**Background**
A home-appliance brand that sells mainly through its own web shop needs a robot vacuum mop with a dock. The dock charges the robot, empties its dust, washes and dries its mop and refills its water. Buyers are households with hard floors, some rugs, pets and long hair. The product travels by parcel, and many returns come from transport damage, leaks and hair-bound brushes. It is a mid-priced product, and cost matters at every part. The maker has a moulding and assembly plant, with regular suppliers for pressed, turned, cast and forged metal, sheet work, rubber, textiles, electronics, motors and pumps.

**Goals**
- Vacuum and mop in one pass, with a mopped width of at least 230 mm.
- Keep the wet mop clear of rugs with a pile of up to 6 mm.
- Travel at 0.25 m/s or more, and clean for an hour at normal suction on one charge.
- Pass under furniture 110 mm high and between legs 370 mm apart.
- Notice contact anywhere on its front half, and stop at stairs.
- Hold 4 L of clean water, 3.5 L of dirty water and 2.5 L of dust in the dock.
- Let the owner set it up, carry the water and clear hair without tools.

**Constraints**
- 60,000 a year.
- With the robot docked: at most 400 mm wide, 550 mm deep and 500 mm high.
- At most 10 kg in all, with empty tanks.
- 230 V mains through a detachable cord on an IEC 60320 C14 inlet. Rated 50 W for charging and washing; emptying may take more for some seconds.
- Indoor use, with wet dust, hair, tap water and mild floor cleaner.
- IEC 60335-1 and 60335-2-2; UN 38.3 for the battery.

---

**What has to fit where**

The floor space rules the dock and the furniture rules the robot, so I start with those two. A round robot can turn on the spot beside a chair leg. I take 330 mm across, which leaves 40 mm in a 370 mm gap. The top panel lies at 80 mm and the lidar turret at 98 mm, under the 110 mm limit. A camera flush with the top would save 18 mm, but the limit doesn't ask for that, and a lidar also works in the dark.

For the water, I first try tanks beside the robot's bay. The bay is 312 mm wide. In a width of 400 mm that leaves about 41 mm a side with walls, and 4 L over 41 x 238 mm stands 410 mm high. A hand can't wash out such a slab. So the tower stacks upward: plinth, bay to 124 mm, dust bag and blower to 254 mm, and two full-width tanks on top, one behind the other. That gives 350 mm width and 430 mm height. The price is water above mains, which I come back to.

**A mop that lifts without a lift motor**

A dragged cloth is cheap but doesn't scrub. I choose two spinning pads of 131.6 mm, 132 mm apart, which mop 264 mm. Only 0.4 mm lies between them.

They must lift over rugs. A separate lift motor with a linkage to both pads would work, but adds a motor, a driver and a plug. Instead, each pad's own motor lifts it when it reverses. The pad shaft carries a cross pin that rides on two helices in the worm wheel's spindle. A split ring, keyed in the case, drags on the shaft and holds it back while the helices turn under the pin. 100 degrees of turn lift the pad 8 mm. Turning forward, the upright ends of the helices drive the pin, and a light spring presses the pad down.

The drag isn't free, because the ring rubs during mopping too. With about 2 N on the floor, friction of 0.8 and a mean radius of 46 mm, a pad needs 74 mN m. The ring adds 35, so 109 in all. The motor gives 7 mN m x 48 x 0.5 = 168 mN m. I accept the loss of a fifth of the torque.

**Driving, and staying on the caster**

Each wheel has a 12 V brushed motor and three spur stages of 4 x 4 x 3.67 = 58.7:1. At about 75% efficiency, 8 mN m becomes 0.35 N m, or 10 N at the 68 mm tyre. Two wheels push with 20 N; rolling out of the dock over its holding humps takes 7 N. At 85 rpm the robot travels at 0.30 m/s.

The gearcase is also the swing arm, so one glass-filled nylon moulding holds gears, motor, bearings and pivot. It lies outboard of the tyre, and its bearing boss reaches into the hub. The tyre's middle is then only 2 mm from the middle of the nearer bearing. The arm drops 24 degrees, which lowers the wheel 27 mm.

Pads, bin and fan all lie behind the axle. Eight steel plates beside the caster, 193 g together, put the centre of gravity 9 mm ahead of it. Without them it lies about 2 mm ahead, a moment of some 5,400 g mm. 70 g of water at 48 mm and 60 g in the pads at 100 mm make 9,400 g mm the other way, and the robot would rock back.

**Hair and uneven floors**

The roller has silicone blades and bristle rows. Its housing hangs on a pivot and rides the floor on two skids, so the roller sinks 2.7 mm or rises 4.9 mm with the floor. A folded rubber bellows joins it to the bin. The guard unclips with two fingers, and the roller comes out with its idle bush, where hair collects. The drive is 8.6:1 from a 9,500 rpm motor and gives 0.055 N m at the roller.

**Water above mains**

A leak must find its way out. The tower's shells meet under the gap between the tanks, so a gutter hangs below that seam and drains into the wash tray. The supply and the control board sit under a cover of their own, with a drip edge above it and all leads entering from below. The shells, cover and blower cup are flame-retardant ABS.

The dirty tank is filled by vacuum: an air pump evacuates it and draws water from the tray. This keeps dirt out of the pump. Ribs stiffen the tank against the 7 kPa at which a relief valve opens; their strength is still to be worked out. A float on a stem stops filling at 3.1 to 3.4 L.

The blower pulls up to 18 kPa in the bag chamber. On an opening of 270 x 125 mm that is about 600 N on the front panel, so the panel has ribs that also prop the chamber's floor and roof. Four pairs of magnets need only hold the panel in place, as suction pulls it shut.

**Making 60,000 a year**

At this volume moulds pay, so most made parts are moulded. Housings are ABS, with walls of mostly 2 to 2.8 mm and draft. The guard and the bin are polycarbonate, for springy catches and a clear view of the dirt. Gearcases are PA6-GF30; most gears are acetal, and two that run against acetal are PA6. The motor pinions, with 12 teeth of module 0.5 on a 2 mm shaft, are metal-injection moulded. Worms are turned from brass, contacts and trim plates stamped, gaskets and flaps die-cut. Motors, pumps, fans, lidar, battery, bearings and valves are bought.

**Leads, assembly and service**

Each robot module has its own plug on the main board. Looms to the rear run between the wheel hoods and the bin's well, with slack at the arms and the roller. The wheel and roller gearboxes are built aside. The chassis then takes sensors, caster, wheels, roller housing, pad drives, ducts, fan and board, and the upper shell closes it from above. The dock grows rearward on its front shell, so nearly all its inner screws go in from behind before the rear shell closes it.

The owner hooks the ramp over two pegs, slides in the tray and sets down the tanks. The loose ramp also shortens the parcel. The battery lies under the bottom cover, which comes off after the side brush and five screws.

**Check against the brief**

Docked, with the side brush at its widest sweep, the product takes 359 x 487 x 430 mm: met. The robot's 98 mm height and 330 mm width are met; the brush's bristles stand out further, but bend. Mopped width of 264 mm: met. Vacuuming and mopping in one pass: missed. The roller is 138 mm wide and a single side brush feeds it from the left, so the outer 63 mm on the right is mopped unswept unless the lanes overlap. Overlapping leaves 264 - 63 = 201 mm a lane, under the 230 mm asked, so before release a second side brush must feed the roller from the right. It costs a motor, a driver and a plug, and the docked width grows to 2 x 184 = 368 mm. Its motor would stand where the battery's socket is, so a new place for the socket and its leads has to be worked out. Raised cloths hang 7 mm above the wheels' floor, so a level robot clears a 6 mm pile by 1 mm. But the lightly loaded caster may ride on the pile, and each millimetre that it stands higher than the tyres lowers the pads' rear edge by 1.6 mm: to be tested. As 0.6 mm uses up the clearance, the lift must grow before release, and the disc's hub needs more room under the shaft seal for it. 0.30 m/s: met. Clean water: over 5 L fits below the lid's grip, met. Dust: a bag of about 262 x 111 x 89 mm outside has 260 x 109 x 87 mm = 2.47 L inside, even packed full: missed. The bag and its chamber must become taller, for which the height limit leaves 70 mm, and the usable filling is to be tested. Dirty water: the float's bell starts to lift at about 3.1 L and ends its 9 mm of travel at about 3.4 L: missed. Its stem must become about 13 mm longer, and its trip point is to be tested.

Mass is estimated at 9 kg: met on paper, to be weighed. Charging takes 20 V x 1.5 A = 30 W, and pumps, valve, drying fan and beacon 13 W more. These 43 W fit the supply's 50 W output, but at about 85% efficiency they draw some 51 W at the wall, over the 50 W rating. So the drying fan must rest while the pumps run, which leaves just under 49 W, and the draw is to be tested. The pack holds 14.4 V x 5.2 Ah = 75 Wh, so an hour allows 75 W on average; also to be tested, since the fan alone takes 55 W at full power. The C14 inlet is built in. Set-up, carrying and clearing hair from the roller need no tools: met. The side brush pulls off with three fingers round its hub: met on paper. Its barbs sit in a 6.6 mm recess, too narrow for fingers to press them, so their shoulders slope 1:2. Bending a barb in by 0.45 mm takes 12 N, and with friction of 0.2 both let go at 2 x 12 x 0.78 = 19 N. Whether the brush still holds in use and when the robot is lifted has to be tested. For the caster the need is missed: it doesn't come out, so hair there has to be picked out in place. Before release, the caster and its roller must pull out by hand. The stem's head lies inside the chassis and the axle is pressed into the fork, so a catch for each has to be worked out, and its hold in use and when the robot is lifted has to be tested. None of these changes, from the second side brush to the caster, is in the model yet. Conformity with the standards is to be tested, and the cost isn't worked out. The packing has yet to be designed and drop-tested as a parcel, and seals and hoses need a leak test. Floor cleaner can crack stressed ABS and polycarbonate: parts that fail a soak under load need another plastic.

The bumper covers the front half, but its 4 mm stroke takes up only about a tenth of the 0.135 J that 3 kg carries at 0.3 m/s. The robot must slow down near what the lidar sees, and an unseen glass door gets a knock. That stays open until a softer stop behind the bumper is worked out. Contact sensing at glancing angles is to be tested. Three cliff sensors cover front and sides but not the rear, so the robot may reverse only over floor it has just crossed; stopping at stairs is to be tested. The pad lift has no position sensor and runs to its stop. The drag ring's wear, and with it the lift, needs a life test.

design.py (build123d, millimetres) builds the pieces and their assembly, and ends with product, the parts list, where each made piece names the folder of its shop programs. Part 1 of 5:

FILE: design.py
import functools
import math

from build123d import *


# ---- Moulding and screws
DRAFT, SHUT_OFF = 0.6, 4                         # edges along which the mould's halves shut on each other lean by SHUT_OFF
WALL = 2
ROOT_R = 0.6                                     # at the roots of ribs and bosses; between walls, inside corners have half the wall
PILOT, CLEAR, BOSS = 2.3, 3.1, 6                 # for tapping screws of 2.9
SMALL_PILOT, SMALL_CLEAR, SMALL_BOSS = 1.7, 2.4, 4.6      # for tapping screws of 2.2
SIDES = (1, -1)                                  # the robot's left (+x) and right
CUT, KEEP = Mode.SUBTRACT, Mode.INTERSECT

# ---- Robot body. Its origin is its centre on the floor; it looks along -y
RIM_R = 165
BELLY, FLOOR, FLOOR_TOP = 12, 20, 22
DECK, DECK_TOP, TOP = 74, 76, 80
FLOOR_R, DECK_R, PANEL_R, COVER_R = 154, 157.6, 146, 146.5
WAIST = ((150, 9), (RIM_R, 22))                  # the slant behind each end of the bumper
FRONT_POSTS = [(s * x, y) for s in SIDES for x, y in ((61, -122), (114, -84))]
REAR_POSTS = [(s * x, y) for s in SIDES for x, y in ((148, 20), (60, 143))]
PANEL_PEGS = [(s * x, y) for s in SIDES for x, y in ((90, -90), (90, 115))]
COVER_PEGS = [(s * 100, 50) for s in SIDES]
TURRET_Y, TURRET_D, TURRET_GAP, TURRET_TOP = -52, 67, 89, 98
TURRET_POSTS, TURRET_POST_R, TURRET_POST_HALF, LIDAR_HEAD_D = (90, 210, 270, 330), (29.3, 31.9), 8, 55
TURRET_TRAVEL, TURRET_SPRING_Y, TURRET_SPRING_L, TURRET_SWITCH = 1.5, -18.5, 8, (22, -14.2)
TURRET_PINS = [(s * 35, -75) for s in SIDES]
SWITCH_W, SWITCH_L, SWITCH_H, LEVER_TIP = 5.8, 6.5, 12.8, (-7.8, -14.5)      # subminiature lever microswitch
BUTTON_Y, BUTTON_PITCH = -117, 18
HATCH_X, HATCH_FRONT, HATCH_REAR, FINGER_SLOT = 110, -8, 88, 9
CLIFFS = ((0, -146.5, 0), (146, -24, 90), (-146, -24, 90))
CLIFF_L, CLIFF_W = 20, 11
KEEL_X, KEEL_SEAM, EAR_END, EAR_SCREW, EAR_SEAT, EAR_TOP = (85, 99), -36, -27, (90, -32), 14.4, 16      # the bottom cover's ears, between roller and wheels
SEAM_W, SEAM_DEPTH = 0.6, 0.4

# ---- Bumper
BUMPER_FOOT, BUMPER_TOP, BUMPER_LIP_R, BUMPER_END, BUMPER_TRAVEL = 25, 78.6, 150.5, 6, 4
STRIP_FOOT, STRIP_R, BUMPER_NOTCH_Y = 16, 151, -21
BUMPER_SCREW_R, BUMPER_SCREW_ANGLES = 158.5, (10, 55, 87)
WINDOW_W, WINDOW_FOOT, WINDOW_TOP, WINDOW_T = 52, 34, 69, 1.2
WINDOW_PIP, WINDOW_PIP_D, WINDOW_PIP_END = (0, 64), 2, -161      # takes the gate, above the sensors' view
GUIDE_X, GUIDE_Y, GUIDE_D = 151.5, -24, 4.4
BUMPER_SPRING_X, BUMPER_SPRING_Y, BUMPER_SPRING_Z, BUMPER_SPRING_L = 40, -146, 72.6, 16

# ---- Gears: module, teeth of the pinion, teeth of the wheel
STAGES = ((0.5, 12, 48), (0.6, 13, 52), (0.8, 12, 44))
IDLER_TEETH, ROLLER_TEETH, SHIFT = 40, 28, 0.25
CASE_DEPTH, CASE_LID, LID_SEAT = 14.5, 2.5, 15.6
GEAR_PIN_D, GEAR_PIN_L, GEAR_PIN_FLOOR, GEAR_PIN_BOSS = 2.5, 15, 0.8, 3.4
MOTOR_D, MOTOR_SHAFT_D, MOTOR_SCREWS = 27.7, 2, 8

# ---- Drive wheels; places are (y, z)
WHEEL_D, WHEEL_W, WHEEL_X, HUB_D, TREADS = 68, 19, 100, 58, 12
GEARCASE_X = 120
AXLE = (0, WHEEL_D / 2)
WHEEL_MOTOR, ARM_PIVOT, HORN = (-52, 45.5), (-65, 26.5), (-60, 67)
ARM_DROP, HORN_R, ARM_PAD, ARM_ENDS, ARM_PIN_SEAT = 24, 3.5, 57, (83.4, 137.6), 7
SPRING_X, SPRING_END, DROP_SWITCH = 128, (8, 70), (116, -37)
HOOD_ROOF, LEAD_NOTCH, LEAD_NOTCH_Z = 71.3, (86, 94, -74, -50), 62
HOOD_ROOM = ((83, -70.5), (138, -70.5), (138, 23), (121.5, 23), (121.5, 38), (98, 38), (98, -29.5), (83, -29.5))
HOOD_SCREWS = ((78, -72), (127, 28))
GEARCASE_SCREWS = ((-65, 45.5), (-45.7, 26.9), (11, 52.8))
AXLE_D, AXLE_END_D, AXLE_L, AXLE_SEAT = 6.004, 5.5, 28, (8.5, 19.5)
WHEEL_BEARINGS = (109, 115)

# ---- Caster
CASTER_Y, CASTER_WELL_D, CASTER_TRAIL, CASTER_D, CASTER_W = -114, 49, 10, 22, 22
CASTER_ROOF, CASTER_HEAD, STEM_D, STEM_L, CASTER_PIN_L, CASTER_CHEEK = 34, 48, 4, 22, 28, 3

# ---- Roller; places are (y, z)
ROLLER, ROLLER_D, ROLLER_HALF, CORE_D, CORE_HALF, CHEVRON = (-13, 19), 38, 69, 20, 68, 78
ROLLER_MOTOR, FLOAT_PIVOT, ROLLER_CASE_X, ROLLER_JOURNAL_END = (1, 53.2), (-58, 18), 74.5, CASE_DEPTH + 1.1
FLOAT_DROP, FLOAT_RISE = 3.5, 6.3                # from a level floor, the roller sinks 2.7 and rises 4.9
SLEEVE_D, BRISTLE_BACK, SLEEVE_BRIDGES = 22.4, 4, (-44, -22, 0, 22, 44)
ROLLER_CASE_SCREWS, ROLLER_CASE_MOUNTS = ((-14.5, 56), (16.5, 43), (2, 14.5)), ((-2, 22), (-16.5, 28.5))
GUARD_X, GUARD_FRONT, GUARD_REAR, GUARD_FOOT, FLANGE = 83.5, -42, 33, 4, 8
MOUTH_FRONT, MOUTH_REAR, SKID_X, WIPER_T = -30, 4, 78, 3.5
NOSE_FOOT, NOSE_WALL, TAIL_SLOPE, FLANGE_ENDS = -31, 2.3, (21, 27), (-35, 23)      # the guard slopes up to the belly in front, and over the wash tray's rim behind
HOOK_X, HOOK_Y, LEDGE, CATCH_X, CATCH_Y, CATCH_ROOT, CATCH_TOP = 50, -38.6, 21, 39, 19.4, 13.5, 20
CATCH_W, CATCH_BARB = 10, 0.9
THROAT_X, THROAT_Y, THROAT_Z, BULKHEAD = 26, 10, (26, 38), (20.5, 22.1)
FLOAT_ARM_X, FLOAT_PIN_X, FLOAT_PIN_L, LAND_FRONT = 77.5, 73.6, 12, -26
BELLOWS_Y, BELLOWS_CREST, BELLOWS_FOLD = THROAT_Y + 0.1, 5.2, 5
ROLLER_BITE = 0.4                                # blades and bristles bend this much on the floor

BRUSH, BRUSH_REACH, BRUSH_ARM, BRUSH_TURN, BRUSH_CATCH = (99, -91), 85, 30, -58, 9.5
BRUSH_MOTOR, BRUSH_SCREWS = (80, -104), ((101, -77), (60, -100))

# ---- Pads
PAD_X, PAD_Y, PAD_D, PAD_HOLE, PAD_LIFT = 66, 100, 131.6, 30, 8
CLOTH, PILE = 5, 1                               # the cloth as the floor presses it, and how far it springs back
PAD_TURN, PAD_SPLIT, WORM_MODULE, WORM_TEETH, WORM_D = -45, 35, 0.7, 48, 10
WORM_LEAD, WORM_HUB, WORM_L, WORM_MID, WORM_ROOT_FLAT = round(math.pi * WORM_MODULE, 3), 7, 19, 14, 0.5
WORM_OFFSET, WORM_BORE = (WORM_MODULE * WORM_TEETH + WORM_D) / 2, 12.5
WORM_COLLAR_D, WORM_JOURNAL_D, WORM_JOURNAL = 4.2, 3.005, (20.6, 23.6)      # seat of a 683 bearing
WORM_END_D, WORM_CHAMFER = 7.8, 1.3              # both ends are chamfered to below the root, so that the thread leaves no feather edge
PAD_MOTOR_X, PAD_MOTOR_L, PAD_MOTOR_D, PAD_MOTOR_FLATS = 16.5, 36, 24.2, 18.3
PAD_EARS = ((-17, -17), (-18.5, 24), (62.5, 21))
PAD_SHAFT_D, PAD_SHAFT_L, PAD_HEX, PAD_HEX_L, PAD_PIN_Z = 8, 39, 6, 6.5, 48
CAM_TURN, CAM_END, PAD_SPRING_SEAT = 100, 125, 57      # the pad lies on a level floor after CAM_TURN; the helix runs on 2 lower, for hollows
PAD_SEAL_Z, DRAG_Z, DRAG_D, DRAG_H, DRAG_KEY_END = FLOOR + 0.3, 23.4, 11.4, 1.9, 8.1
PAD_BEARINGS, SPINDLE_FOOT, SPINDLE_DRAFT = (25.5, 53.5), 25.9, 1.2

# ---- Inside the robot
BATTERY_Y, BATTERY_L, BATTERY_W, BATTERY_H, BATTERY_ROOF, BATTERY_PAD = -66.5, 135, 38, 37.2, 52.6, 2
BOARD_Z, BOARD_T = 59, 1.6
BOARD_SCREWS = [(s * x, y) for s in SIDES for x, y in ((20, -124), (61, -56))]
BOARD_EDGE = ((46, -92), (46, -49), (77, -49), (77, -77), (103, -77), (103, -100), (74, -124), (68, -124), (68, -115), (54, -115), (54, -130), (30, -141))
MAIN_PLUGS = {"battery": (-50.5, -81, 90), "charge": (-62, -75, 90), "left wheel": (92, -82, 0), "right wheel": (-92, -82, 0), "left pad": (72.5, -62, 90), "right pad": (-72.5, -62, 90),
              "roller": (50.5, -55.5, 90), "side brush": (97, -91, 0), "fan": (50.5, -81, 90), "lidar": (-50.5, -58, 90), "pump": (50.5, -65.5, 90), "speaker": (-97, -91, 0),
              "left drop": (78, -113, 0), "right drop": (-78, -113, 0), "left cliff": (86, -106, 0), "right cliff": (-86, -106, 0), "front cliff": (-22, -134.5, 0),
              "left bumper": (49.5, -124, 90), "right bumper": (-49.5, -124, 90), "obstacle": (22, -134.5, 0), "rear": (-62, -65.3, 0), "turret": (70, -92, 0)}      # x, y, turn
LIDAR_Z, LIDAR_SCREWS = 63, ((38, -60), (-38, -60), (0, -86))
BIN_X, BIN_FRONT, BIN_REAR, BIN_TOP, BIN_LID, BIN_SPLIT, BIN_STEP = 90, 23, 74, 72, 1.8, 36, 36
FILTER_X, FILTER_Z, FILTER_H, FILTER_GUIDE = 28, (28, 64), 45, (-35.4, BIN_REAR - 16)
EMPTY_X, EMPTY_Z, EMPTY_W, EMPTY_H, FLAP_SEAT = -43.2, 59, 15.4, 20, 140
CHUTE_W, CHUTE_MOUTH, INLET_FLAP_TOP = 24, 39, 41
OVERFLOW, OVERFLOW_TOP, REAR_SENSOR = (78, 62), 67, (2, 68)
FAN_Y, FAN_D, PLENUM_TOP, FAN_SCREWS, DUCT_SCREWS = 121.5, 64, 38, ((27, 97), (-27, 97)), ((0, 141), (0, 96))
CONTACT_X, CONTACT_Y, CONTACT_Z, CONTACT_SCREW_Y, CONTACT_T = 22, 159.8, 28, 152, 0.5
REFILL_X, REFILL_Z = 46, 59
TANK_PORT, PUMP, SPEAKER, BATTERY_SOCKET = (64, 48), (122, 53), (-19, 56), (-73, -97)
SOCKET_SCREWS, SOCKET_EAR_Z = [(TANK_PORT[0] + s * 4, TANK_PORT[1] + s * 10.5) for s in SIDES], 28
BUMPER_SWITCHES = [(s * BUMPER_SPRING_X, -139.5) for s in SIDES]
DUCT_FOOT = FLOOR_TOP + 1.4
# The trim plates bring the centre of gravity 9 ahead of the axle: without them a full tank and wet pads rock the robot back off its caster
TRIM_X, TRIM_Y, TRIM_W, TRIM_L, TRIM_T, TRIM_PLATES = 42, -112, 26, 40, 3, 4
DRIPS = [(s * 42, 116) for s in SIDES]

# ---- Dock. Its origin is the middle of its front edge on the floor
DOCK_X, DOCK_DEPTH, DOCK_TOP, CORNER_R, DOCK_WALL = 175, 238, 430, 17, 2.5
FOOT_H, RAMP_TOP, PLINTH, BAY_TOP, TANK_DECK = 1, 3, 24, 124, 254
BAY_X, BAY_BACK, SEAM, SHELL_FRONT = 156, 98, 120, 5
RAMP_X, RAMP_L, RAIL_H, HUMP_H, ROBOT_Y = 171, 228, 2.8, 1.2, -73
NICHE_Y, NICHE_Z = 214, (36, 118)
FLUTE_PITCH, FLUTE_DEPTH, FLUTE_FOOT, FLUTE_TOP, PANEL_WING = 4.3, 0.7, 204, 307, 46
TANK_W, TANK_H, TANK_WALL, TANK_YS, LID_GAP = 118, 161, 2.8, (59, 179), 1.5
LATCH_W, LATCH_L, LATCH_OPEN, RECESS_DEPTH, RECESS_FOOT, RECESS_BLEND, CATCH_Z = 54, 48, 5.5, 16, 89, 3, 126
GRIP_L, GRIP_Y, GRIP_DEPTH, STRIP_X, STRIP_H = 102, (0, 35), 22, 152, 2.5
LID_VENT, LID_VENT_D = (0, -11), 5
# Inside the dock, places are (x, z)
CHAMBER_X, CHAMBER_BACK, MOUNT_Y, LOW_MOUNT_Y = 135, 114, 126, 108
PORT_X, PORT_Y, TRAY_X, TRAY_FRONT, TRAY_RIM, TRAY_WALL, TRAY_SENSOR_X = 146, 40, 138, -46, 9.6, 21, 40
FLOAT_XS, FLOAT_Z, FLOAT_BELL = (-143, -30), 6, (78, 97.5)      # the clean tank signals empty, the dirty one 3.5 L
BLOWER, BAG_INLET, SUPPLY, DOCK_BOARD = (45, 186), (-29, 150), (-85, 205), (-102, 137)
BLOWER_SCREWS = ((110, 186), (-5, 228), (15, 131))
SUPPLY_SCREWS = [(SUPPLY[0] + a * 35, SUPPLY[1] + b * 22.2) for a in SIDES for b in SIDES]
DOCK_BOARD_L, DOCK_BOARD_W = 110, 70
DOCK_BOARD_HOLES = [(x, z) for x in (-28, 50) for z in (-30, 30)]
DOCK_PLUGS = {"live in": (-46, 7.8, 90), "live out": (-46, -8, 90), "supply": (22, -29, 0), "levels": (0, -29, 0), "bag": (-11, -29, 0), "tray": (11.5, -29, 0), "contacts": (39, 29, 0), "beacon": (28.2, 29, 0),
              "water pump": (18, 29, 0), "air pump": (8, 29, 0), "valve": (-2, 29, 0), "fan": (-12, 29, 0)}      # x, y, turn on the board
DOCK_PUMPS, DOCK_VALVE, DRYER, BEACON = ((84, 98), (132, 98)), (95, 55), (-100, 64), (REAR_SENSOR[0], RAMP_TOP + REAR_SENSOR[1])
WASH_JET, DRAINS, JET_DROP, PICKUP, STRAINER_Y, DOCK_CONTACT_Z = (0, 50), ((132, 50), (-132, 50)), 23, (108, 33), 86, 66
DRYER_Y, DRYER_WALL, AIR_WAY_Z, AIR_WAY_SCREW, VISOR_X = 116, 1.6, (27, 45), (25, 47), (40, 96)
COVER_BOX, COVER_Y, COVER_WALL, COVER_SCREWS, COVER_NOTCH = (-160, -44, 99, 233.2), (117, 158), 1.8, ((-37.5, 212), (-152, 92.5)), (-145, -53, 153)
GUTTER_X, GUTTER_W, GUTTER_Z, GUTTER_DRAIN_X, BAG_SWITCH = 171.5, 9.2, (244.8, 250.4), -165, (BAG_INLET[0], BAG_INLET[1] + 20)
CHAMBER_RIBS, DOOR_RIB_Y, RIB_DEPTH = range(-108, 109, 27), 17.5, 6
MOTOR_FILTER, MOTOR_FILTER_W, MOTOR_FILTER_H = (1.5 * CHAMBER_RIBS.step, BLOWER[1]), 79.6, 70
SHELL_SCREWS = [(s * x, z) for s in SIDES for x, z in ((146, 50), (126, 241))]
BASE_SCREWS = [(s * 120, y) for s in SIDES for y in (110.5, 228)]
FEET = [(s * x, y) for s in SIDES for x, y in ((130, 20), (140, 200))]
MAGNETS, MAGNET_D = [(s * 147, z) for s in SIDES for z in (150, 230)], 10
RAMP_PEG, INLET, INLET_CUT, INLET_PANEL = (147, 10), (-100, 70), (27.5, 32), 3      # cut-out of a fused C14 inlet, IEC 60320

ROBOT = Pos(0, ROBOT_Y, RAMP_TOP)


# ================================================================ sketches and features
def polar(r, angle, centre=(0, 0)):
    return centre[0] + r * math.cos(math.radians(angle)), centre[1] + r * math.sin(math.radians(angle))


def bearing_of(a, b):
    return math.degrees(math.atan2(b[1] - a[1], b[0] - a[0]))


def meeting(a, ra, b, rb):
    """The point at ra from a and rb from b, left of the line from a to b."""
    d = math.dist(a, b)
    return polar(ra, bearing_of(a, b) + math.degrees(math.acos((ra * ra + d * d - rb * rb) / (2 * ra * d))), a)


def swung(point, pivot, angle):
    return polar(math.dist(point, pivot), bearing_of(pivot, point) + angle, pivot)


def rect(x0, x1, y0, y1, r=0):
    with BuildSketch() as s:
        with Locations(((x0 + x1) / 2, (y0 + y1) / 2)):
            RectangleRounded(abs(x1 - x0), abs(y1 - y0), r) if r else Rectangle(abs(x1 - x0), abs(y1 - y0))
    return s.sketch


def patch(at, w, h, r=0):
    return rect(at[0] - w / 2, at[0] + w / 2, at[1] - h / 2, at[1] + h / 2, r)


def disc(d, at=(0, 0)):
    with BuildSketch() as s:
        with Locations(tuple(at[:2])):
            Circle(d / 2)
    return s.sketch


def discs(d, places):
    return [disc(d, at) for at in places]


def hexagon(across_flats):
    with BuildSketch() as s:
        RegularPolygon(across_flats / 2, 6, major_radius=False)
    return s.sketch


def outline(*corners, r=0):
    """A polygon; a corner's third number is its own radius."""
    turn = sum(a[0] * b[1] - b[0] * a[1] for a, b in zip(corners, corners[1:] + corners[:1]))
    corners = corners if turn > 0 else corners[::-1]
    face = Face(Wire.make_polygon([c[:2] for c in corners]))
    for c in corners:
        if radius := c[2] if len(c) > 2 else r:
            face = face.fillet_2d(radius, [face.vertices().sort_by_distance(Vector(c[:2]))[0]])
    return Sketch([face])


def both_halves(*corners):
    """Corners on the +x side, and their mirror images."""
    return (*corners, *((-c[0], *c[1:]) for c in corners[::-1]))


def lobes(*circles):
    """The outline that a band takes round circles (centre, radius), given anticlockwise."""
    pairs = list(zip(circles, circles[1:] + circles[:1]))
    outs = [bearing_of(a, b) - math.degrees(math.acos((ra - rb) / math.dist(a, b))) for (a, ra), (b, rb) in pairs]
    edges = []
    for k, ((a, ra), (b, rb)) in enumerate(pairs):
        start, end = outs[k], outs[k] + (outs[(k + 1) % len(outs)] - outs[k]) % 360
        edges += [Edge.make_line(polar(ra, start, a), polar(rb, start, b)),
                  Edge.make_three_point_arc(*(polar(rb, t, b) for t in (start, (start + end) / 2, end)))]
    return Sketch([Face(Wire(edges))])


def sector(r0, r1, a0, a1, centre=(0, 0)):
    arcs = [Edge.make_three_point_arc(*(polar(r, a, centre) for a in angles)) for r, angles in ((r1, (a0, (a0 + a1) / 2, a1)), (r0, (a1, (a0 + a1) / 2, a0)))]
    return Sketch([Face(Wire([arcs[0], Edge.make_line(arcs[0] @ 1, arcs[1] @ 0), arcs[1], Edge.make_line(arcs[1] @ 1, arcs[0] @ 0)]))])


def grown(sketch, amount):
    return Sketch([Face(f.outer_wire().offset_2d(amount, kind=Kind.INTERSECTION)) for f in sketch.faces()])


def teeth(module, count, shift=0.0, backlash=0.03):
    """Involute teeth of 20 degrees, one of them centred on +x."""
    slope, pitch = math.radians(20), module * count / 2
    base, tip, root = pitch * math.cos(slope), pitch + module * (1 + shift), pitch - module * (1.25 - shift)
    roll = lambda a: math.tan(a) - a
    half = lambda r: math.degrees((math.pi / 2 + 2 * shift * math.tan(slope) - backlash / module) / count + roll(slope) - roll(math.acos(min(base / r, 1))))
    flank = (root, (max(base, root) + tip) / 2 - 0.1 * module, tip) if root > base - 0.4 * module else (base, (base + tip) / 2, tip)
    edges = []
    for k in range(count):
        mid = 360 * k / count
        up, down = [polar(r, mid - half(r)) for r in flank], [polar(r, mid + half(r)) for r in flank[::-1]]
        feet = polar(root, mid - half(root)), polar(root, mid + half(root)), polar(root, mid + 360 / count - half(root))
        edges += [Edge.make_line(feet[0], up[0])] if flank[0] > root else []
        edges += [Edge.make_three_point_arc(*up), Edge.make_line(up[2], down[0]), Edge.make_three_point_arc(*down)]
        edges += [Edge.make_line(down[2], feet[1])] if flank[0] > root else []
        edges.append(Edge.make_line(feet[1], feet[2]))
    return Sketch([Face(Wire(edges))])


PLANES = {"z": (Plane.XY, 1), "x": (Plane.YZ, 1), "y": (Plane.XZ, -1)}      # sketches are (x, y), (y, z) and (x, z)


def prisms(sketches, start, end, draft=DRAFT, axis="z"):
    """Solids along an axis, true to the sketch at start and narrower by the draft toward end."""
    plane, sign = PLANES[axis]
    way, solids = Vector(0, 0, sign * (end - start)), []
    for face in [f for s in (sketches if isinstance(sketches, list) else [sketches]) for f in s.faces()]:
        solid = Solid.extrude(face, way)
        if draft:
            solid = solid.draft([f for f in solid.faces() if abs(f.normal_at().Z) < 0.5], Plane((0, 0, 0), z_dir=way), draft)
        solids.append(solid.moved(plane.location * Pos(0, 0, sign * start)))
    return solids


def prism(sketch, start, end, draft=DRAFT, axis="z"):
    return prisms(sketch, start, end, draft, axis)[0]


def pad(sketches, start, end, draft=DRAFT, axis="z", mode=Mode.ADD):
    """Feature: an extrusion with draft."""
    add(prisms(sketches, start, end, draft, axis), mode=mode)


def block(sketches, start, end, axis="z"):
    """Feature: a straight extrusion."""
    pad(sketches, start, end, 0, axis)


def pocket(sketches, mouth, floor, draft=DRAFT, axis="z"):
    """Feature: a pocket that narrows toward its floor."""
    pad(sketches, mouth, floor, draft, axis, CUT)


def window(sketches, start, end, axis="z"):
    """Feature: a straight cut."""
    pad(sketches, start, end, 0, axis, CUT)


def bosses(places, root, tip, depth=9, axis="z", d=BOSS, pilot=PILOT):
    """Feature: screw bosses with their pilot holes."""
    pad(discs(d + 0.02 * abs(tip - root), places), root, tip, axis=axis)
    pocket(discs(pilot + 0.05, places), tip, tip + math.copysign(depth, root - tip), 0.5, axis)


def waisted_bore(d, start, waist, end, at=(0, 0)):
    """Feature: a bore that two core pins make; it is d where they meet."""
    for mouth in (start, end):
        pocket(disc(d, at), waist, mouth, -0.7)


def bearing_seat(d, shoulder, mouth):
    """Feature: a seat that grips a bearing over 3 mm, with a lead-in."""
    grip = shoulder + math.copysign(3, mouth - shoulder)
    window(disc(d - 0.04), shoulder, grip)
    pocket(disc(d - 0.04), grip, mouth, -5)


def lead_in(d, mouth, depth, at=(0, 0)):
    """Feature: a chamfer of 30 degrees in the mouth of a bore; depth points into the bore."""
    pocket(disc(d, at), mouth + depth, mouth, -30)


def inside_corners(part, where):
    """The sharp edges at which two faces meet in a hollow, of those whose middle lies where asked."""
    normals, found = {}, []
    for face in part.faces():
        for edge in face.edges():
            if where(middle := edge @ 0.5):
                normal = face.normal_at(middle)
                if edge in normals and normal.cross(normals[edge]).dot(edge % 0.5) < -0.5:
                    found.append(edge)
                normals[edge] = normal
    return found


def blend(builder, radius, where=lambda at: True):
    """Feature: rounds the inside corners that the piece has so far."""
    fillet(inside_corners(builder.part, where), radius)


def spun(*profile, at=(0, 0)):
    """A solid of revolution about z; the profile's corners are (radius, z)."""
    return Solid.revolve(Plane.XZ * outline(*profile).face(), 360, Axis.Z).moved(Pos(*at))


def mirrored(piece, plane=Plane.YZ):
    with BuildPart() as p:
        add(piece)
        mirror(about=plane, mode=Mode.REPLACE)
    return p.part


def tube(outside, bore, length):
    with BuildPart() as p:
        block(disc(outside), 0, length)
        window(disc(bore), 0, length)
    return p.part


def flat(sketch, thickness):
    """A piece that is cut from sheet."""
    with BuildPart() as p:
        extrude(sketch, thickness, dir=(0, 0, 1))
    return p.part


# ================================================================ places worked out from the sizes
def centres(stage):
    return stage[0] * (stage[1] + stage[2]) / 2


def meshed(a, turn, count_a, b, count_b):
    """How far the gear at b is turned, to mesh with the one at a."""
    way = bearing_of(a, b)
    return way + 180 - (180 - count_a * (way - turn)) / count_b


SECOND_GEAR = polar(centres(STAGES[2]), 185, AXLE)
FIRST_GEAR = meeting(WHEEL_MOTOR, centres(STAGES[0]), SECOND_GEAR, centres(STAGES[1]))
FIRST_TURN = meshed(WHEEL_MOTOR, 0, STAGES[0][1], FIRST_GEAR, STAGES[0][2])
SECOND_TURN = meshed(FIRST_GEAR, FIRST_TURN, STAGES[1][1], SECOND_GEAR, STAGES[1][2])
WHEEL_GEAR_TURN = meshed(SECOND_GEAR, SECOND_TURN, STAGES[2][1], AXLE, STAGES[2][2])
IDLER = polar(STAGES[1][0] * (IDLER_TEETH + ROLLER_TEETH) / 2, 32, ROLLER)
ROLLER_FIRST = meeting(IDLER, STAGES[1][0] * (IDLER_TEETH + STAGES[1][1]) / 2, ROLLER_MOTOR, centres(STAGES[0]))
ROLLER_FIRST_TURN = meshed(ROLLER_MOTOR, 0, STAGES[0][1], ROLLER_FIRST, STAGES[0][2])
IDLER_TURN = meshed(ROLLER_FIRST, ROLLER_FIRST_TURN, STAGES[1][1], IDLER, IDLER_TEETH)
ROLLER_TURN = meshed(IDLER, IDLER_TURN, IDLER_TEETH, ROLLER, ROLLER_TEETH)
WHEEL_MOTOR_SCREWS = [(WHEEL_MOTOR[0], WHEEL_MOTOR[1] + s * MOTOR_SCREWS) for s in SIDES]
ROLLER_MOTOR_TURN = bearing_of(ROLLER_MOTOR, ROLLER_FIRST) + 90
ROLLER_MOTOR_SCREWS = [polar(s * MOTOR_SCREWS, ROLLER_MOTOR_TURN, ROLLER_MOTOR) for s in SIDES]
BUMPER_SCREWS = [polar(BUMPER_SCREW_R, s * a - 90) for s in SIDES for a in BUMPER_SCREW_ANGLES]
PAD_SCREWS = [(s * (PAD_X + x), PAD_Y + y) for s in SIDES for x, y in (swung(ear, (0, 0), PAD_TURN) for ear in PAD_EARS)]
PUMP_SCREWS = [(x + s * 18, z) for x, z in (*DOCK_PUMPS, DOCK_VALVE) for s in SIDES]
DRYER_SCREWS = [(DRYER[0] + s * 20, DRYER[1] + s * 20) for s in SIDES]
DOCK_BOARD_SCREWS = [(DOCK_BOARD[0] + x, DOCK_BOARD[1] + z) for x, z in DOCK_BOARD_HOLES]
FLOATS = list(zip(FLOAT_XS, TANK_YS))
FLOAT_STOP = swung((-43.5, FLOAT_PIVOT[1] - 3), FLOAT_PIVOT, -FLOAT_DROP)[1]
PAD_SPRING_L = PAD_SPRING_SEAT - PAD_LIFT - CLOTH - PAD_SHAFT_L
PORTS = ((PORT_X, TANK_YS[0] + PORT_Y), (PORT_X, TANK_YS[1] - PORT_Y), (-PORT_X, TANK_YS[1] + PORT_Y))


def across(side, x, at=(0, 0), turn=0):
    """A place on the robot whose z points outboard, for what turns about x."""
    return ROBOT * Plane((side * x, *at), x_dir=(0, 1, 0), z_dir=(side, 0, 0)).location * Rot(0, 0, side * turn)


def upright(at, z, turn=0):
    return ROBOT * Pos(at[0], at[1], z) * Rot(0, 0, turn)


def from_below(at, z):
    return upright(at, z) * Rot(180, 0, 0)


def pad_drive(side, z=0):
    return upright((side * PAD_X, PAD_Y), z, side * PAD_TURN)


def worm_axis(side, x):
    """A place on a pad's worm axis: z points to the worm's tip, x to the wheel."""
    return pad_drive(side) * Plane((side * x, WORM_OFFSET, PAD_SPLIT), x_dir=(0, -1, 0), z_dir=(-side, 0, 0)).location


def rearward(at, y):
    """A place in the dock whose z points to the rear."""
    return Plane((at[0], y, at[1]), x_dir=(1, 0, 0), z_dir=(0, 1, 0)).location


def between(a, b):
    return Plane(a, z_dir=Vector(b) - Vector(a)).location


# ================================================================ robot body
def body_plan(front_r, rear_r, inset=0.0):
    """Round behind, and smaller in front where the bumper lies."""
    (x0, y0), (x1, y1) = WAIST
    rear = disc(2 * rear_r) & outline(*both_halves((x0 - 14, y0 - 12 + inset), (x1 + 7, y1 + 6 + inset), (x1 + 7, 200)))
    return rear + disc(2 * front_r)


def emptying_way(out=0.0, z=EMPTY_Z):
    """The section of the way that empties the bin, or what lies so far outside it."""
    return patch((EMPTY_X, z), EMPTY_W + 2 * out, EMPTY_H + 2 * out, 2 + out)


def rear_ports():
    """What passes the rear wall: contacts, emptying port, refill valve, docking sensor, and the grilles of exhaust and speaker."""
    return ([patch((s * CONTACT_X, CONTACT_Z + 5.5), 9, 8, 1) for s in SIDES] + [emptying_way(2.5), disc(8, (REFILL_X, REFILL_Z)), patch(REAR_SENSOR, 16, 7, 2)]
            + [patch((14 + 4.5 * k, 52), 2.5, 20, 1) for k in range(5)] + [patch((SPEAKER[0] + 4.5 * k, SPEAKER[1]), 2.5, 11, 1) for k in (-1, 0, 1)])


def wheel_well(side):
    return outline(*((side * x, y) for x, y in ((99, -42), (119, -42), (119, -70), (137.8, -70), (137.8, 22.5), (121, 22.5), (121, 37.5), (99, 37.5))))


def bumper_notches(w):
    return [patch((x, y + BUMPER_TRAVEL / 2), w, w + BUMPER_TRAVEL, w / 2 - 0.5) for x, y in BUMPER_SCREWS]


def cliff_windows(extra=0.0):
    return [Pos(x, y) * Rot(0, 0, turn) * patch((0, 0), CLIFF_L + extra, CLIFF_W + extra, 3) for x, y, turn in CLIFFS]


def make_chassis():
    caster, bay_x, bay_y = (0, CASTER_Y), BATTERY_L / 2 + 1.6, BATTERY_W / 2 + 0.5
    with BuildPart() as p:
        # floor, wider beside the wheels
        block(body_plan(FLOOR_R, RIM_R) + (disc(2 * 159) & rect(-RIM_R, RIM_R, -76, -2)), FLOOR, FLOOR_TOP)
        window(bumper_notches(8.6) + [rect(s * 34.5, s * 45.5, -160, -146) for s in SIDES], FLOOR, FLOOR_TOP)
        # rear wall, and two low walls behind the bumper
        rear = body_plan(100, RIM_R)
        pad((rear - body_plan(140, RIM_R - 2.7, 3.6)) - rect(-WAIST[0][0], WAIST[0][0], -RIM_R, 30), FLOOR_TOP, DECK)
        window(rear_ports(), 150, RIM_R + 1, "y")
        pad([sector(149, 151.2, -90 + a, -90 + a + 30) for a in (20, -50)], FLOOR_TOP, 54)
        # battery bay and caster well, both open below
        pad([patch((0, BATTERY_Y), 2 * (bay_x + WALL), 2 * (bay_y + WALL), 4)], FLOOR_TOP, BATTERY_ROOF + WALL)
        blend(p, 0.8, lambda at: at.Z > FLOOR_TOP - 0.1 and not 0 < at.Y < WAIST[0][1] + 5)
        pad([disc(CASTER_WELL_D + 2 * WALL, caster), rect(-9, 9, CASTER_Y + 20, BATTERY_Y - bay_y)], FLOOR_TOP, CASTER_ROOF + WALL)
        blend(p, ROOT_R, lambda at: abs(at.X) < 30 and at.Y < -80 and at.Z < 40)
        pad(disc(8.4, caster), CASTER_ROOF + WALL, CASTER_HEAD)
        pad(disc(BOSS + 0.7, LIDAR_SCREWS[2]), CASTER_ROOF + WALL, BATTERY_ROOF + WALL)      # carries the lidar's front boss
        pocket(patch((0, BATTERY_Y), 2 * bay_x, 2 * bay_y, 2), FLOOR, BATTERY_ROOF)
        pocket(disc(CASTER_WELL_D, caster), FLOOR, CASTER_ROOF)
        blend(p, WALL / 2, lambda at: min(abs(at.Z - roof) for roof in (BATTERY_ROOF, CASTER_ROOF)) < 0.1)
        window([disc(STEM_D + 0.15, caster)], CASTER_ROOF, CASTER_HEAD)
        # keels between roller and wheels, skirts round the wheels, and sloping wings outboard of them
        keels = [rect(-KEEL_X[1], -KEEL_X[0], KEEL_SEAM + 0.3, 34), rect(*KEEL_X, 22, 34)]
        pad(keels + [rect(s * 97, s * 123, 34, 39.5) for s in SIDES] + [rect(s * 119, s * 139.8, 20, 24.5) for s in SIDES]
            + [rect(s * 121, s * 123, 22, 36) for s in SIDES] + [rect(KEEL_X[1] - WALL, KEEL_X[1], EAR_END + 0.3, 24)], FLOOR, BELLY)
        blend(p, ROOT_R, lambda at: abs(at.Z - FLOOR) < 0.1 and 39 < at.Y < 40)
        pocket([grown(k, -WALL) for k in keels], FLOOR_TOP, BELLY + WALL)
        blend(p, WALL / 2, lambda at: KEEL_X[0] + 1 < abs(at.X) < KEEL_X[1] - 1 and (24 if at.X > 0 else KEEL_SEAM + 1) < at.Y < 33 and BELLY < at.Z < FLOOR - 1)
        for s in SIDES:
            add(prism(outline((11.5, FLOOR), (11.5, FLOOR - 2.4), (24, FLOOR - 2.4), (33, FLOOR)), s * 139, s * RIM_R, 0, "x") & prism(body_plan(FLOOR_R, RIM_R - 3, 2), FLOOR, BELLY, 0))
        # openings for wheels, roller, pads, brush and cliff sensors
        pocket([wheel_well(s) for s in SIDES], FLOOR, BELLY - 1, -DRAFT)
        bulkhead = rect(-32.5, 32.5, *BULKHEAD)
        roller_bay = (rect(-76.5, 76.5, -43, 22.5) + rect(-84.5, 92.5, -26.5, -2) + rect(0, 92.5, -26.5, 21.5)
                      + [rect(s * x, s * 80, -62.5, y) for s in SIDES for x, y in ((75, -26), (FLOAT_PIN_X - 1.6, -53))]) - rect(-32.5, 32.5, BULKHEAD[0], 23)
        window([wheel_well(s) for s in SIDES] + [roller_bay, disc(8, BRUSH), patch(BATTERY_SOCKET, 20, 7)] + cliff_windows() + discs(18.2, [(s * PAD_X, PAD_Y) for s in SIDES]), FLOOR, FLOOR_TOP)
        # seats of the arm pins and of the roller housing's pins, closed at their ends so that no pin walks out
        pad([patch((s * x, ARM_PIVOT[0]), 2, 4.4) for s in SIDES for x in (82, 139)], FLOOR_TOP, ARM_PIVOT[1] - 2.05, SHUT_OFF)
        pad([patch((s * x, ARM_PIVOT[0]), 1.5, 4.4) for s in SIDES for x in (ARM_ENDS[0] - 4, ARM_ENDS[1] + 4)], FLOOR_TOP, ARM_PIVOT[1] + 2)
        pad([rect(s * 80.5, s * 87.3, FLOAT_PIVOT[0] - 3.7, FLOAT_PIVOT[0] + 3.7) for s in SIDES], FLOOR, FLOAT_PIVOT[1] - 1.4)
        for s in SIDES:
            window(disc(3.2, FLOAT_PIVOT) + rect(FLOAT_PIVOT[0] - 1.6, FLOAT_PIVOT[0] + 1.6, BELLY, FLOAT_PIVOT[1]), s * 80.2, s * (FLOAT_PIN_X + FLOAT_PIN_L + 0.25), "x")
        # a notched bulkhead for the bellows' collar, guides of the container, sockets of the drip hoses over the pads
        pad(bulkhead, FLOOR_TOP, THROAT_Z[1] + 5)
        pocket(rect(-THROAT_X - 1.6, THROAT_X + 1.6, BULKHEAD[0] - 1, BULKHEAD[1] + 0.3), THROAT_Z[1] + 5, THROAT_Z[0] - 1.45)
        pad([rect(s * (BIN_X + 0.1), s * (BIN_X + 2), 54, 68) for s in SIDES] + [rect(s * 58, s * 86, BIN_REAR + 0.1, BIN_REAR + 2) for s in SIDES], FLOOR_TOP, 32)
        blend(p, ROOT_R, lambda at: abs(at.Z - FLOOR_TOP) < 0.1 and 60 < abs(at.X) < 84 and BIN_REAR + 1.5 < at.Y < BIN_REAR + 3)
        pad([rect(s * 77, s * 86, BIN_FRONT - 1.5, BIN_FRONT + 0.3) for s in SIDES], FLOOR_TOP, 27)
        pad(discs(5.8, DRIPS), FLOOR_TOP, 29)
        pocket(discs(2.8, DRIPS), 29, FLOOR_TOP, 0.5)
        window(discs(1.6, DRIPS), FLOOR, FLOOR_TOP)
        # a cup under the container's overflow drains on to the pad; nests of the bumper's switches and of the pump
        pad(disc(11, OVERFLOW), FLOOR_TOP, 28)
        pocket(disc(8, OVERFLOW), 28, FLOOR_TOP)
        window(disc(4, OVERFLOW), FLOOR, FLOOR_TOP)
        block([patch(at, 14.6, 9.6, 1) - patch(at, 12.2, 7.2) for at in BUMPER_SWITCHES] + [patch((PUMP[0] + 10, PUMP[1] + s * 10.8), 10, 1.4) for s in SIDES]
              + [patch((PUMP[0] + s * 18.8, PUMP[1]), 1.4, 8) for s in SIDES], FLOOR_TOP, FLOOR_TOP + 2.8)
        # the trim plates lie between two ribs, on a screw
        trims = [(s * TRIM_X, TRIM_Y) for s in SIDES]
        pad([patch((x, y + s * (TRIM_L / 2 + 0.95)), 16, 1.5) for x, y in trims for s in SIDES], FLOOR_TOP, FLOOR_TOP + TRIM_PLATES * TRIM_T - 1)
        pad(discs(BOSS + 0.1, trims), FLOOR, BELLY + WALL + 0.5)
        pocket(discs(PILOT + 0.08, trims), FLOOR_TOP, BELLY + WALL + 0.5, 0.5)
        # bosses and screw holes
        bosses(PAD_SCREWS, FLOOR_TOP, PAD_SPLIT - WALL, 10.5)
        bosses(BRUSH_SCREWS, FLOOR_TOP, 30, 8.5)
        bosses([EAR_SCREW], FLOOR, EAR_TOP, 5, d=SMALL_BOSS, pilot=SMALL_PILOT)
        bosses(LIDAR_SCREWS, BATTERY_ROOF + WALL, LIDAR_Z, 8.5)
        bosses(BOARD_SCREWS[0::2], CASTER_ROOF + WALL, BOARD_Z, 14)
        bosses(BOARD_SCREWS[1::2], BATTERY_ROOF + WALL, BOARD_Z, 5.4, d=5.2, pilot=SMALL_PILOT)
        bosses([(s * CONTACT_X, CONTACT_SCREW_Y) for s in SIDES], FLOOR_TOP, CONTACT_Z, 6.8, d=SMALL_BOSS, pilot=SMALL_PILOT)
        bosses(SOCKET_SCREWS, FLOOR_TOP, SOCKET_EAR_Z, 6.8, d=SMALL_BOSS, pilot=SMALL_PILOT)
        window(discs(CLEAR, [*FRONT_POSTS, *REAR_POSTS, *DUCT_SCREWS, *((s * x, y) for s in SIDES for x, y in HOOD_SCREWS)]), FLOOR, FLOOR_TOP)
        window(discs(6.4, REAR_POSTS[0::2]), BELLY, FLOOR)
    return p.part


def switch_window(at):
    """A microswitch is pushed in here; its lever passes through the slot."""
    return patch(at, SWITCH_W, SWITCH_L) + rect(at[0] - 2, at[0] + 2, at[1] + LEVER_TIP[0] - 0.5, at[1])


def turret_finger(room=0.0):
    """The finger of the turret's cage that works its switch, or the room that it moves in."""
    x, y = TURRET_SWITCH[0], TURRET_SWITCH[1] + LEVER_TIP[0] + 0.2
    return rect(x - 2.5 - room, x + 2.5 + room, y - 2.2 - room, y + (TURRET_TRAVEL + room if room else 0))

def make_upper_shell():
    turret, posts = (0, TURRET_Y), FRONT_POSTS + REAR_POSTS
    seats = [rect(x - 3.3, x + 3.3, y - 2.1, y + length) for x, y, length in
             [(s * BUMPER_SPRING_X, BUMPER_SPRING_Y, BUMPER_SPRING_L) for s in SIDES] + [(0, TURRET_SPRING_Y, TURRET_SPRING_L)]]
    with BuildPart() as p:
        block(body_plan(150, RIM_R - 0.55) + (disc(2 * DECK_R) & rect(-RIM_R, RIM_R, -RIM_R, -2)), DECK, DECK_TOP)
        # hollow posts down to the chassis
        pad(discs(9, posts), DECK, FLOOR_TOP + 14)
        blend(p, WALL / 2, lambda at: at.Z < DECK + 0.1)
        bosses(posts, FLOOR_TOP + 14, FLOOR_TOP, 12.5)
        pocket(discs(5.8, posts), DECK_TOP, FLOOR_TOP + 15.5)
        # seats of the bumper's and the turret's springs, slots for the bumper's guide pins
        pad([grown(s, 1.6) for s in seats], DECK, BUMPER_SPRING_Z - 4.7)
        blend(p, ROOT_R, lambda at: abs(at.Z - DECK) < 0.1)
        pocket(seats, DECK_TOP, BUMPER_SPRING_Z - 3.1)
        slot = BUMPER_TRAVEL + 0.6      # the deck's rim takes a knock before the pins do
        window([patch((s * GUIDE_X, GUIDE_Y + slot / 2), GUIDE_D + 0.4, GUIDE_D + slot, GUIDE_D / 2 - 0.1) for s in SIDES] + bumper_notches(6.6), DECK, DECK_TOP)
        # openings for the lidar, and for the guide pins, finger and switch of the turret's cage
        window([disc(59, turret), switch_window(TURRET_SWITCH) + turret_finger(0.5)]
               + [patch((x, y + TURRET_TRAVEL / 2), GUIDE_D + 0.4, GUIDE_D + TURRET_TRAVEL, GUIDE_D / 2 - 0.1) for x, y in TURRET_PINS], DECK, DECK_TOP)
        # openings for container and buttons, holes for the top panel's pegs
        window([rect(-BIN_X - 0.5, BIN_X + 0.5, BIN_FRONT - 0.2, BIN_REAR + 1, 5), patch((0, BUTTON_Y), 34, 13, 6)] + discs(3.5, PANEL_PEGS), DECK, DECK_TOP)
        pad(rect(-60, 60, BIN_FRONT - 2, BIN_FRONT - 0.2), DECK, BIN_TOP - 4)      # holds the container against its seal
        pad([rect(s * (BIN_X + 0.6), s * (BIN_X + 2.3), BIN_FRONT + 1, BIN_REAR - 2) for s in SIDES], DECK, 48)      # walls of its well, which keep the looms out
        pad([rect(-128, 128, -1, 0.6).moved(Pos(0, 92)) - rect(-56, 40, 80, 100)] + [rect(s * 104, s * 105.6, 44, 92) for s in SIDES], DECK, DECK - 5)
        blend(p, ROOT_R, lambda at: abs(at.Z - DECK) < 0.1 and at.Y > BIN_FRONT - 3 and (abs(at.X) > BIN_X + 2 or not BIN_FRONT - 1.5 < at.Y < BIN_REAR + 2))
        pad(discs(6.6, COVER_PEGS), DECK, DECK - 5)
        pocket(discs(3.35, COVER_PEGS), DECK_TOP, DECK - 5)
    return p.part


def make_top_panel():
    plan = body_plan(PANEL_R, RIM_R - 0.6)
    with BuildPart() as p:
        pad(plan, DECK_TOP, TOP, 1.5)
        pocket(body_plan(PANEL_R - WALL, RIM_R - 0.6 - WALL, 2.7), DECK_TOP, TOP - WALL, 1)
        hatch = rect(-HATCH_X, HATCH_X, HATCH_FRONT, HATCH_REAR, 24)
        block([grown(hatch, 1.6)] + [rect(s * 40, s * 41.4, -130, -12) for s in SIDES] + [rect(-0.7, 0.7, 89, 150)], DECK_TOP, TOP - WALL)
        pad(discs(3, PANEL_PEGS), TOP - WALL, DECK)
        pocket(hatch, TOP, DECK_TOP, 1)
        window([disc(TURRET_D + 3.6 + 2 * TURRET_TRAVEL, (0, TURRET_Y)), patch((0, BUTTON_Y), 38.4, 16.4, 8)], TOP - WALL, TOP)
    return p.part


def make_container_cover():
    plan = rect(-HATCH_X + 0.25, HATCH_X - 0.25, HATCH_FRONT + 0.25, HATCH_REAR - FINGER_SLOT, 23.8)
    with BuildPart() as p:
        pad(plan, DECK_TOP, TOP, 1)
        pocket(grown(plan, -WALL), DECK_TOP, TOP - WALL, 1)
        pad(discs(3.15, COVER_PEGS), TOP - WALL, DECK - 4)
    return p.part


def make_turret_cage():
    """Collar and posts of the turret. Its foot slides between deck and top panel, so that low furniture trips a switch"""
    turret, foot, top, (r0, r1) = (0, TURRET_Y), DECK_TOP + 0.05, TOP - WALL - 0.15, TURRET_POST_R
    plate = disc(74, turret) + rect(-39.8, 39.8, -85, -26, 8) + rect(-6, 6, -30, -12, 2) + patch((TURRET_SWITCH[0], -25.5), 9, 9, 1)
    with BuildPart() as p:
        block(plate, foot, top)
        pad(disc(TURRET_D + 3.4, turret), top, TOP + 0.5)
        pocket(disc(TURRET_D - 3.4, turret), TOP + 0.5, top)
        pad([sector(r0, r1, a - TURRET_POST_HALF, a + TURRET_POST_HALF, turret) for a in TURRET_POSTS], top, TURRET_TOP - WALL)
        pad([sector(r1 - 1, TURRET_D / 2 - 0.3, a - 2, a + 2, turret) for a in TURRET_POSTS], top, TURRET_GAP - 0.2)
        window(disc(2 * r0 - 0.2, turret), foot, top)
        # guide pins, the tab that the spring presses on, and the finger
        block(discs(GUIDE_D, TURRET_PINS), foot, DECK - 0.5)
        pad(rect(-2.9, 2.9, TURRET_SPRING_Y - 1.9, TURRET_SPRING_Y), foot, BUMPER_SPRING_Z - 2.6)
        pad(turret_finger(), foot, DECK_TOP + LEVER_TIP[1] + 1)
    return p.part


def make_turret_spring():
    return tube(6, 5, TURRET_SPRING_L)


def make_turret_cap():
    r, roof, half = TURRET_D / 2, TURRET_TOP - WALL, TURRET_POST_HALF
    with BuildPart() as p:
        add(spun((0, TURRET_TOP), (r - 0.1, TURRET_TOP, 1), (r, TURRET_GAP), (r - 1.5, TURRET_GAP), (r - 1.7, roof), (0, roof)))
        # a socket for each post
        block([sector(TURRET_POST_R[0] - 1.2, r - 1, a - half - 2.5, a + half + 2.5) - sector(TURRET_POST_R[0] + 0.05, r, a - half, a + half) for a in TURRET_POSTS], roof, roof - 3)
        blend(p, 0.8, lambda at: all(math.dist((at.X, at.Y), polar(r, a)) > 10 for a in TURRET_POSTS))
    return p.part


def make_button_pad():
    """Two keys in one rubber pad; each stem stands over a switch on the main board."""
    keys = [(s * BUTTON_PITCH / 2, 0) for s in SIDES]
    with BuildPart() as p:
        block(patch((0, 0), 43, 21, 10), DECK_TOP, TOP - WALL + 0.35)      # the top panel squeezes this rim
        block(patch((0, 0), 38, 16, 7.8), TOP - WALL, TOP)
        window(patch((0, 0), 34, 12, 5.8), DECK_TOP, TOP - 1.5)
        pad(discs(4.5, keys), TOP - 1.5, BOARD_Z + BOARD_T + 5.2)
    return p.part


def cover_plan(inset=0.0):
    half = lambda s, end: [(s * x, y) for x, y in ((KEEL_X[0], -43.5), (KEEL_X[0], end), (KEEL_X[1], end), (KEEL_X[1], -43.5), (119, -43.5), (119, -52), (170, -52), (170, -170), (11.5, -170), (11.5, -140))]
    edge = outline(*half(1, EAR_END), *half(-1, KEEL_SEAM)[::-1])
    return disc(2 * (COVER_R - inset)) & (grown(edge, -inset) if inset else edge)


def make_bottom_cover():
    caster = (0, CASTER_Y)
    dish = lambda up: spun((0, BELLY + up), (128, BELLY + up), (150, BELLY + up + 6.2), (150, FLOOR + 3), (0, FLOOR + 3))
    scoop = lambda up: spun((0, BELLY - 2), (45.5, BELLY - 2), (45.5, BELLY - 1.9 + up), (29, 14.4 + up), (27, 15.6 + up), (22, 16.2 + up), (20, 17.4 + up), (0, 17.4 + up), at=BRUSH)
    with BuildPart() as p:
        pad(cover_plan(), FLOOR, BELLY)
        add(dish(0), mode=KEEP)
        add(scoop(0), mode=CUT)
        skin = p.part
        add((prism(cover_plan(WALL), FLOOR, BELLY) & dish(WALL)) - scoop(WALL), mode=CUT)
        blend(p, WALL / 2, lambda at: abs(at.Z - BELLY - WALL) < 0.1 and abs(at.X) < KEEL_X[0] and at.Y > BATTERY_Y)
        blend(p, ROOT_R, lambda at: at.Z > FLOOR - 1.7 and math.hypot(at.X, at.Y) > 140)
        # collar of the caster well, screw seats and ribs
        inside = prisms([disc(CASTER_WELL_D + 2 * WALL - 0.2, caster)] + discs(9.6, FRONT_POSTS) + [rect(s * 30, s * 31.4, -135, -89) for s in SIDES] + [rect(-60, 60, -89.6, -88.2)], BELLY, FLOOR)
        add([skin & solid for solid in inside])
        blend(p, ROOT_R, lambda at: abs(at.X) < 59 and -130 < at.Y < -88)
        pocket(disc(CASTER_WELL_D, caster), BELLY, FLOOR)
        add(spun((0, BELLY), (23.5, BELLY), (17, BELLY + 1.2), (0, BELLY + 1.2), at=(0, CASTER_Y + 7)), mode=CUT)      # the well's rear edge is blended
        pocket(discs(6.4, FRONT_POSTS), BELLY, FLOOR - WALL)
        window(discs(CLEAR, FRONT_POSTS) + [disc(8, BRUSH)], BELLY, FLOOR)
        # the long ear is screwed to the chassis
        pad(disc(7.6, EAR_SCREW), BELLY + WALL, EAR_TOP)
        pocket(disc(4.8, EAR_SCREW), BELLY, EAR_SEAT)
        window(disc(SMALL_CLEAR, EAR_SCREW), BELLY, EAR_TOP)
        pocket(patch((sum(KEEL_X) / 2, KEEL_SEAM), 16, SEAM_W), BELLY, BELLY + SEAM_DEPTH, 5)
        # saddles under the roller housing's pins; its arms drop into two notches
        block([patch((s * 83, FLOAT_PIVOT[0]), 4, 3) for s in SIDES], BELLY + WALL, FLOAT_PIVOT[1] - 1.55)
        window([rect(s * 74.5, s * 80.5, -46.5, -43) for s in SIDES], FLOAT_STOP, FLOOR)
    return p.part


def window_outline(extra=0.0):
    return rect(-WINDOW_W / 2 - extra, WINDOW_W / 2 + extra, WINDOW_FOOT - extra, WINDOW_TOP + extra, 6 + extra)


def bumper_wall(r0, r1):
    """A ring that leans with the bumper's faces."""
    lean = (DECK_TOP - BUMPER_FOOT) * math.tan(math.radians(DRAFT))
    return spun((r0, DECK_TOP + 0.3), (r1, DECK_TOP + 0.3), (r1 - lean, BUMPER_FOOT), (r0 + lean, BUMPER_FOOT))


def window_seat(extra, outside):
    return (prism(window_outline(extra), -155, -RIM_R - 2, 0, "y") & bumper_wall(150, outside)) - bumper_wall(140, RIM_R - WINDOW_T)


def make_bumper():
    lip = DECK_TOP + 0.3
    with BuildPart() as p:
        add([bumper_wall(RIM_R - 2.8, RIM_R), spun((BUMPER_LIP_R, lip), (RIM_R, lip), (RIM_R - 0.05, BUMPER_TOP, 2), (BUMPER_LIP_R, BUMPER_TOP, 0.8))])
        ends = outline(*both_halves((140, -8), (RIM_R + 2, BUMPER_END + 1), (RIM_R + 2, -RIM_R - 2)))
        add(prism(ends, lip, BUMPER_FOOT - 1) + prism(ends, lip, TOP), mode=KEEP)
        blend(p, WALL / 2)
        # long bosses for the strip, each tied to the wall
        pad([Rot(0, 0, s * a - 90) * rect(BUMPER_SCREW_R, RIM_R - 1.2, -1.1, 1.1) for s in SIDES for a in BUMPER_SCREW_ANGLES], lip, BUMPER_FOOT + 1)
        bosses(BUMPER_SCREWS, lip, BUMPER_FOOT, 7, d=4.5, pilot=SMALL_PILOT)
        pad(sector(DECK_R + BUMPER_TRAVEL, RIM_R - 1.2, -100, -80), lip, WINDOW_FOOT - 2)      # behind the window's seat; it stops on the deck's rim
        # guide pins, and tabs that the springs press on
        block(discs(GUIDE_D, [(s * GUIDE_X, GUIDE_Y) for s in SIDES]), lip, DECK - 0.5)
        pad([rect(s * BUMPER_SPRING_X - 2.9, s * BUMPER_SPRING_X + 2.9, BUMPER_SPRING_Y - 1.9, BUMPER_SPRING_Y) for s in SIDES], lip + 0.5, BUMPER_SPRING_Z - 2.6)
        pocket([patch((s * RIM_R, BUMPER_NOTCH_Y), 10, 3) for s in SIDES], BUMPER_FOOT, BUMPER_FOOT + 5, 1)
        window(window_outline(-2), -RIM_R - 1, -158, "y")
        add(window_seat(0, RIM_R + 1), mode=CUT)
    return p.part


def make_front_window():
    with BuildPart() as p:
        add(window_seat(-0.15, RIM_R))
        pad(disc(WINDOW_PIP_D, WINDOW_PIP), -RIM_R + WINDOW_T / 2, WINDOW_PIP_END, 1, "y")
    return p.part


def make_bumper_strip():
    plate, out = STRIP_FOOT + WALL, RIM_R - 0.6
    with BuildPart() as p:
        add(spun((STRIP_R, STRIP_FOOT), (out - 2, STRIP_FOOT), (out, plate - 0.6), (out, plate), (out - 0.1, BUMPER_FOOT), (out - 1.9, BUMPER_FOOT), (out - 2.1, plate, 0.9),
                 (STRIP_R + 1.8, plate, 0.9), (STRIP_R + 1.7, FLOOR - 0.3), (STRIP_R, FLOOR - 0.3)))
        plan = rect(-RIM_R - 2, RIM_R + 2, -RIM_R - 2, BUMPER_END) - rect(-20, 20, -156.5, 0) - rect(-153, 153, -40, -12)
        add(prism(plan, plate, BUMPER_FOOT + 1) + prism(plan, plate, STRIP_FOOT - 1), mode=KEEP)
        pad(discs(7.6, BUMPER_SCREWS) + [Rot(0, 0, s * a - 90) * rect(BUMPER_SCREW_R, out - 1, -2.5, 2.5) for s in SIDES for a in BUMPER_SCREW_ANGLES], plate, BUMPER_FOOT)
        pocket(discs(4.8, BUMPER_SCREWS), STRIP_FOOT, BUMPER_FOOT - WALL)
        window(discs(SMALL_CLEAR, BUMPER_SCREWS), plate, BUMPER_FOOT)
        pocket(patch((0, -BUMPER_SCREW_R), SEAM_W, 12), STRIP_FOOT, STRIP_FOOT + SEAM_DEPTH, 5)
        pad([patch((s * BUMPER_SPRING_X, -151.6), 8, 1.8) for s in SIDES], plate, 32)      # flags for the bumper's switches
    return p.part


def make_bumper_spring():
    return tube(6, 5, BUMPER_SPRING_L)


def make_trim_plate():
    return flat(patch((0, 0), TRIM_W, TRIM_L, 3) - disc(3.2), TRIM_T)


# ================================================================ gearboxes
def make_motor_pinion():
    with BuildPart() as p:
        block(teeth(STAGES[0][0], STAGES[0][1], SHIFT), 2.6, 8)
        window(disc(MOTOR_SHAFT_D), 2.6, 8)
        lead_in(MOTOR_SHAFT_D, 2.6, 0.4)
    return p.part


def gear_wheel(module, count, z0, z1, hub, shift=-SHIFT, backlash=0.14):
    """Feature: a toothed rim on a web in its middle."""
    block(teeth(module, count, shift, backlash), z0, z1)
    groove = disc(module * (count - 2.5) - 4) - disc(hub)
    window(groove, z0, (z0 + z1) / 2 - 1)
    window(groove, (z0 + z1) / 2 + 1, z1)


def make_first_gear():
    with BuildPart() as p:
        gear_wheel(STAGES[0][0], STAGES[0][2], GEAR_PIN_BOSS + 0.2, 7.4, 10)
        block(teeth(STAGES[1][0], STAGES[1][1], SHIFT), 7.4, CASE_DEPTH - 0.2)
        window(disc(GEAR_PIN_D + 0.1), 0, CASE_DEPTH)
    return p.part


def make_second_gear():
    with BuildPart() as p:
        gear_wheel(STAGES[1][0], STAGES[1][2], 9.2, 13.2, 12)
        block(teeth(STAGES[2][0], STAGES[2][1], SHIFT), WALL + 0.6, 9.2)
        block(disc(6), 13.2, CASE_DEPTH - 0.2)
        window(disc(GEAR_PIN_D + 0.1), 0, CASE_DEPTH)
        window(disc(9.5) - disc(6), 11.2, 13.2)
        window(disc(5.3), WALL, GEAR_PIN_BOSS + 0.2)
    return p.part


def make_wheel_gear():
    with BuildPart() as p:
        gear_wheel(STAGES[2][0], STAGES[2][2], 2.6, 8.6, 10)
        block(disc(8), 0, 2.6)
        window(disc(AXLE_END_D - 0.08), 0, 8.6)
    return p.part


def make_idler_gear():
    with BuildPart() as p:
        gear_wheel(STAGES[1][0], IDLER_TEETH, 9.2, 13.2, 6)
        block(disc(6), 13.2, CASE_DEPTH - 0.2)
        window(disc(GEAR_PIN_D + 0.1), 0, CASE_DEPTH)
    return p.part


def make_roller_gear():
    nose = ROLLER_HALF + 1.3 - ROLLER_CASE_X
    with BuildPart() as p:
        block(teeth(STAGES[1][0], ROLLER_TEETH, SHIFT), 9.2, 13.2)
        block(disc(12), 6.2, 9.2)
        pad(disc(9.94), 6.2, nose, 0.5)
        block(disc(3.9), 13.2, ROLLER_JOURNAL_END)
        block(disc(6), 13.2, CASE_DEPTH - 0.2)
        pocket(hexagon(6.4), nose, 11.4)
    return p.part
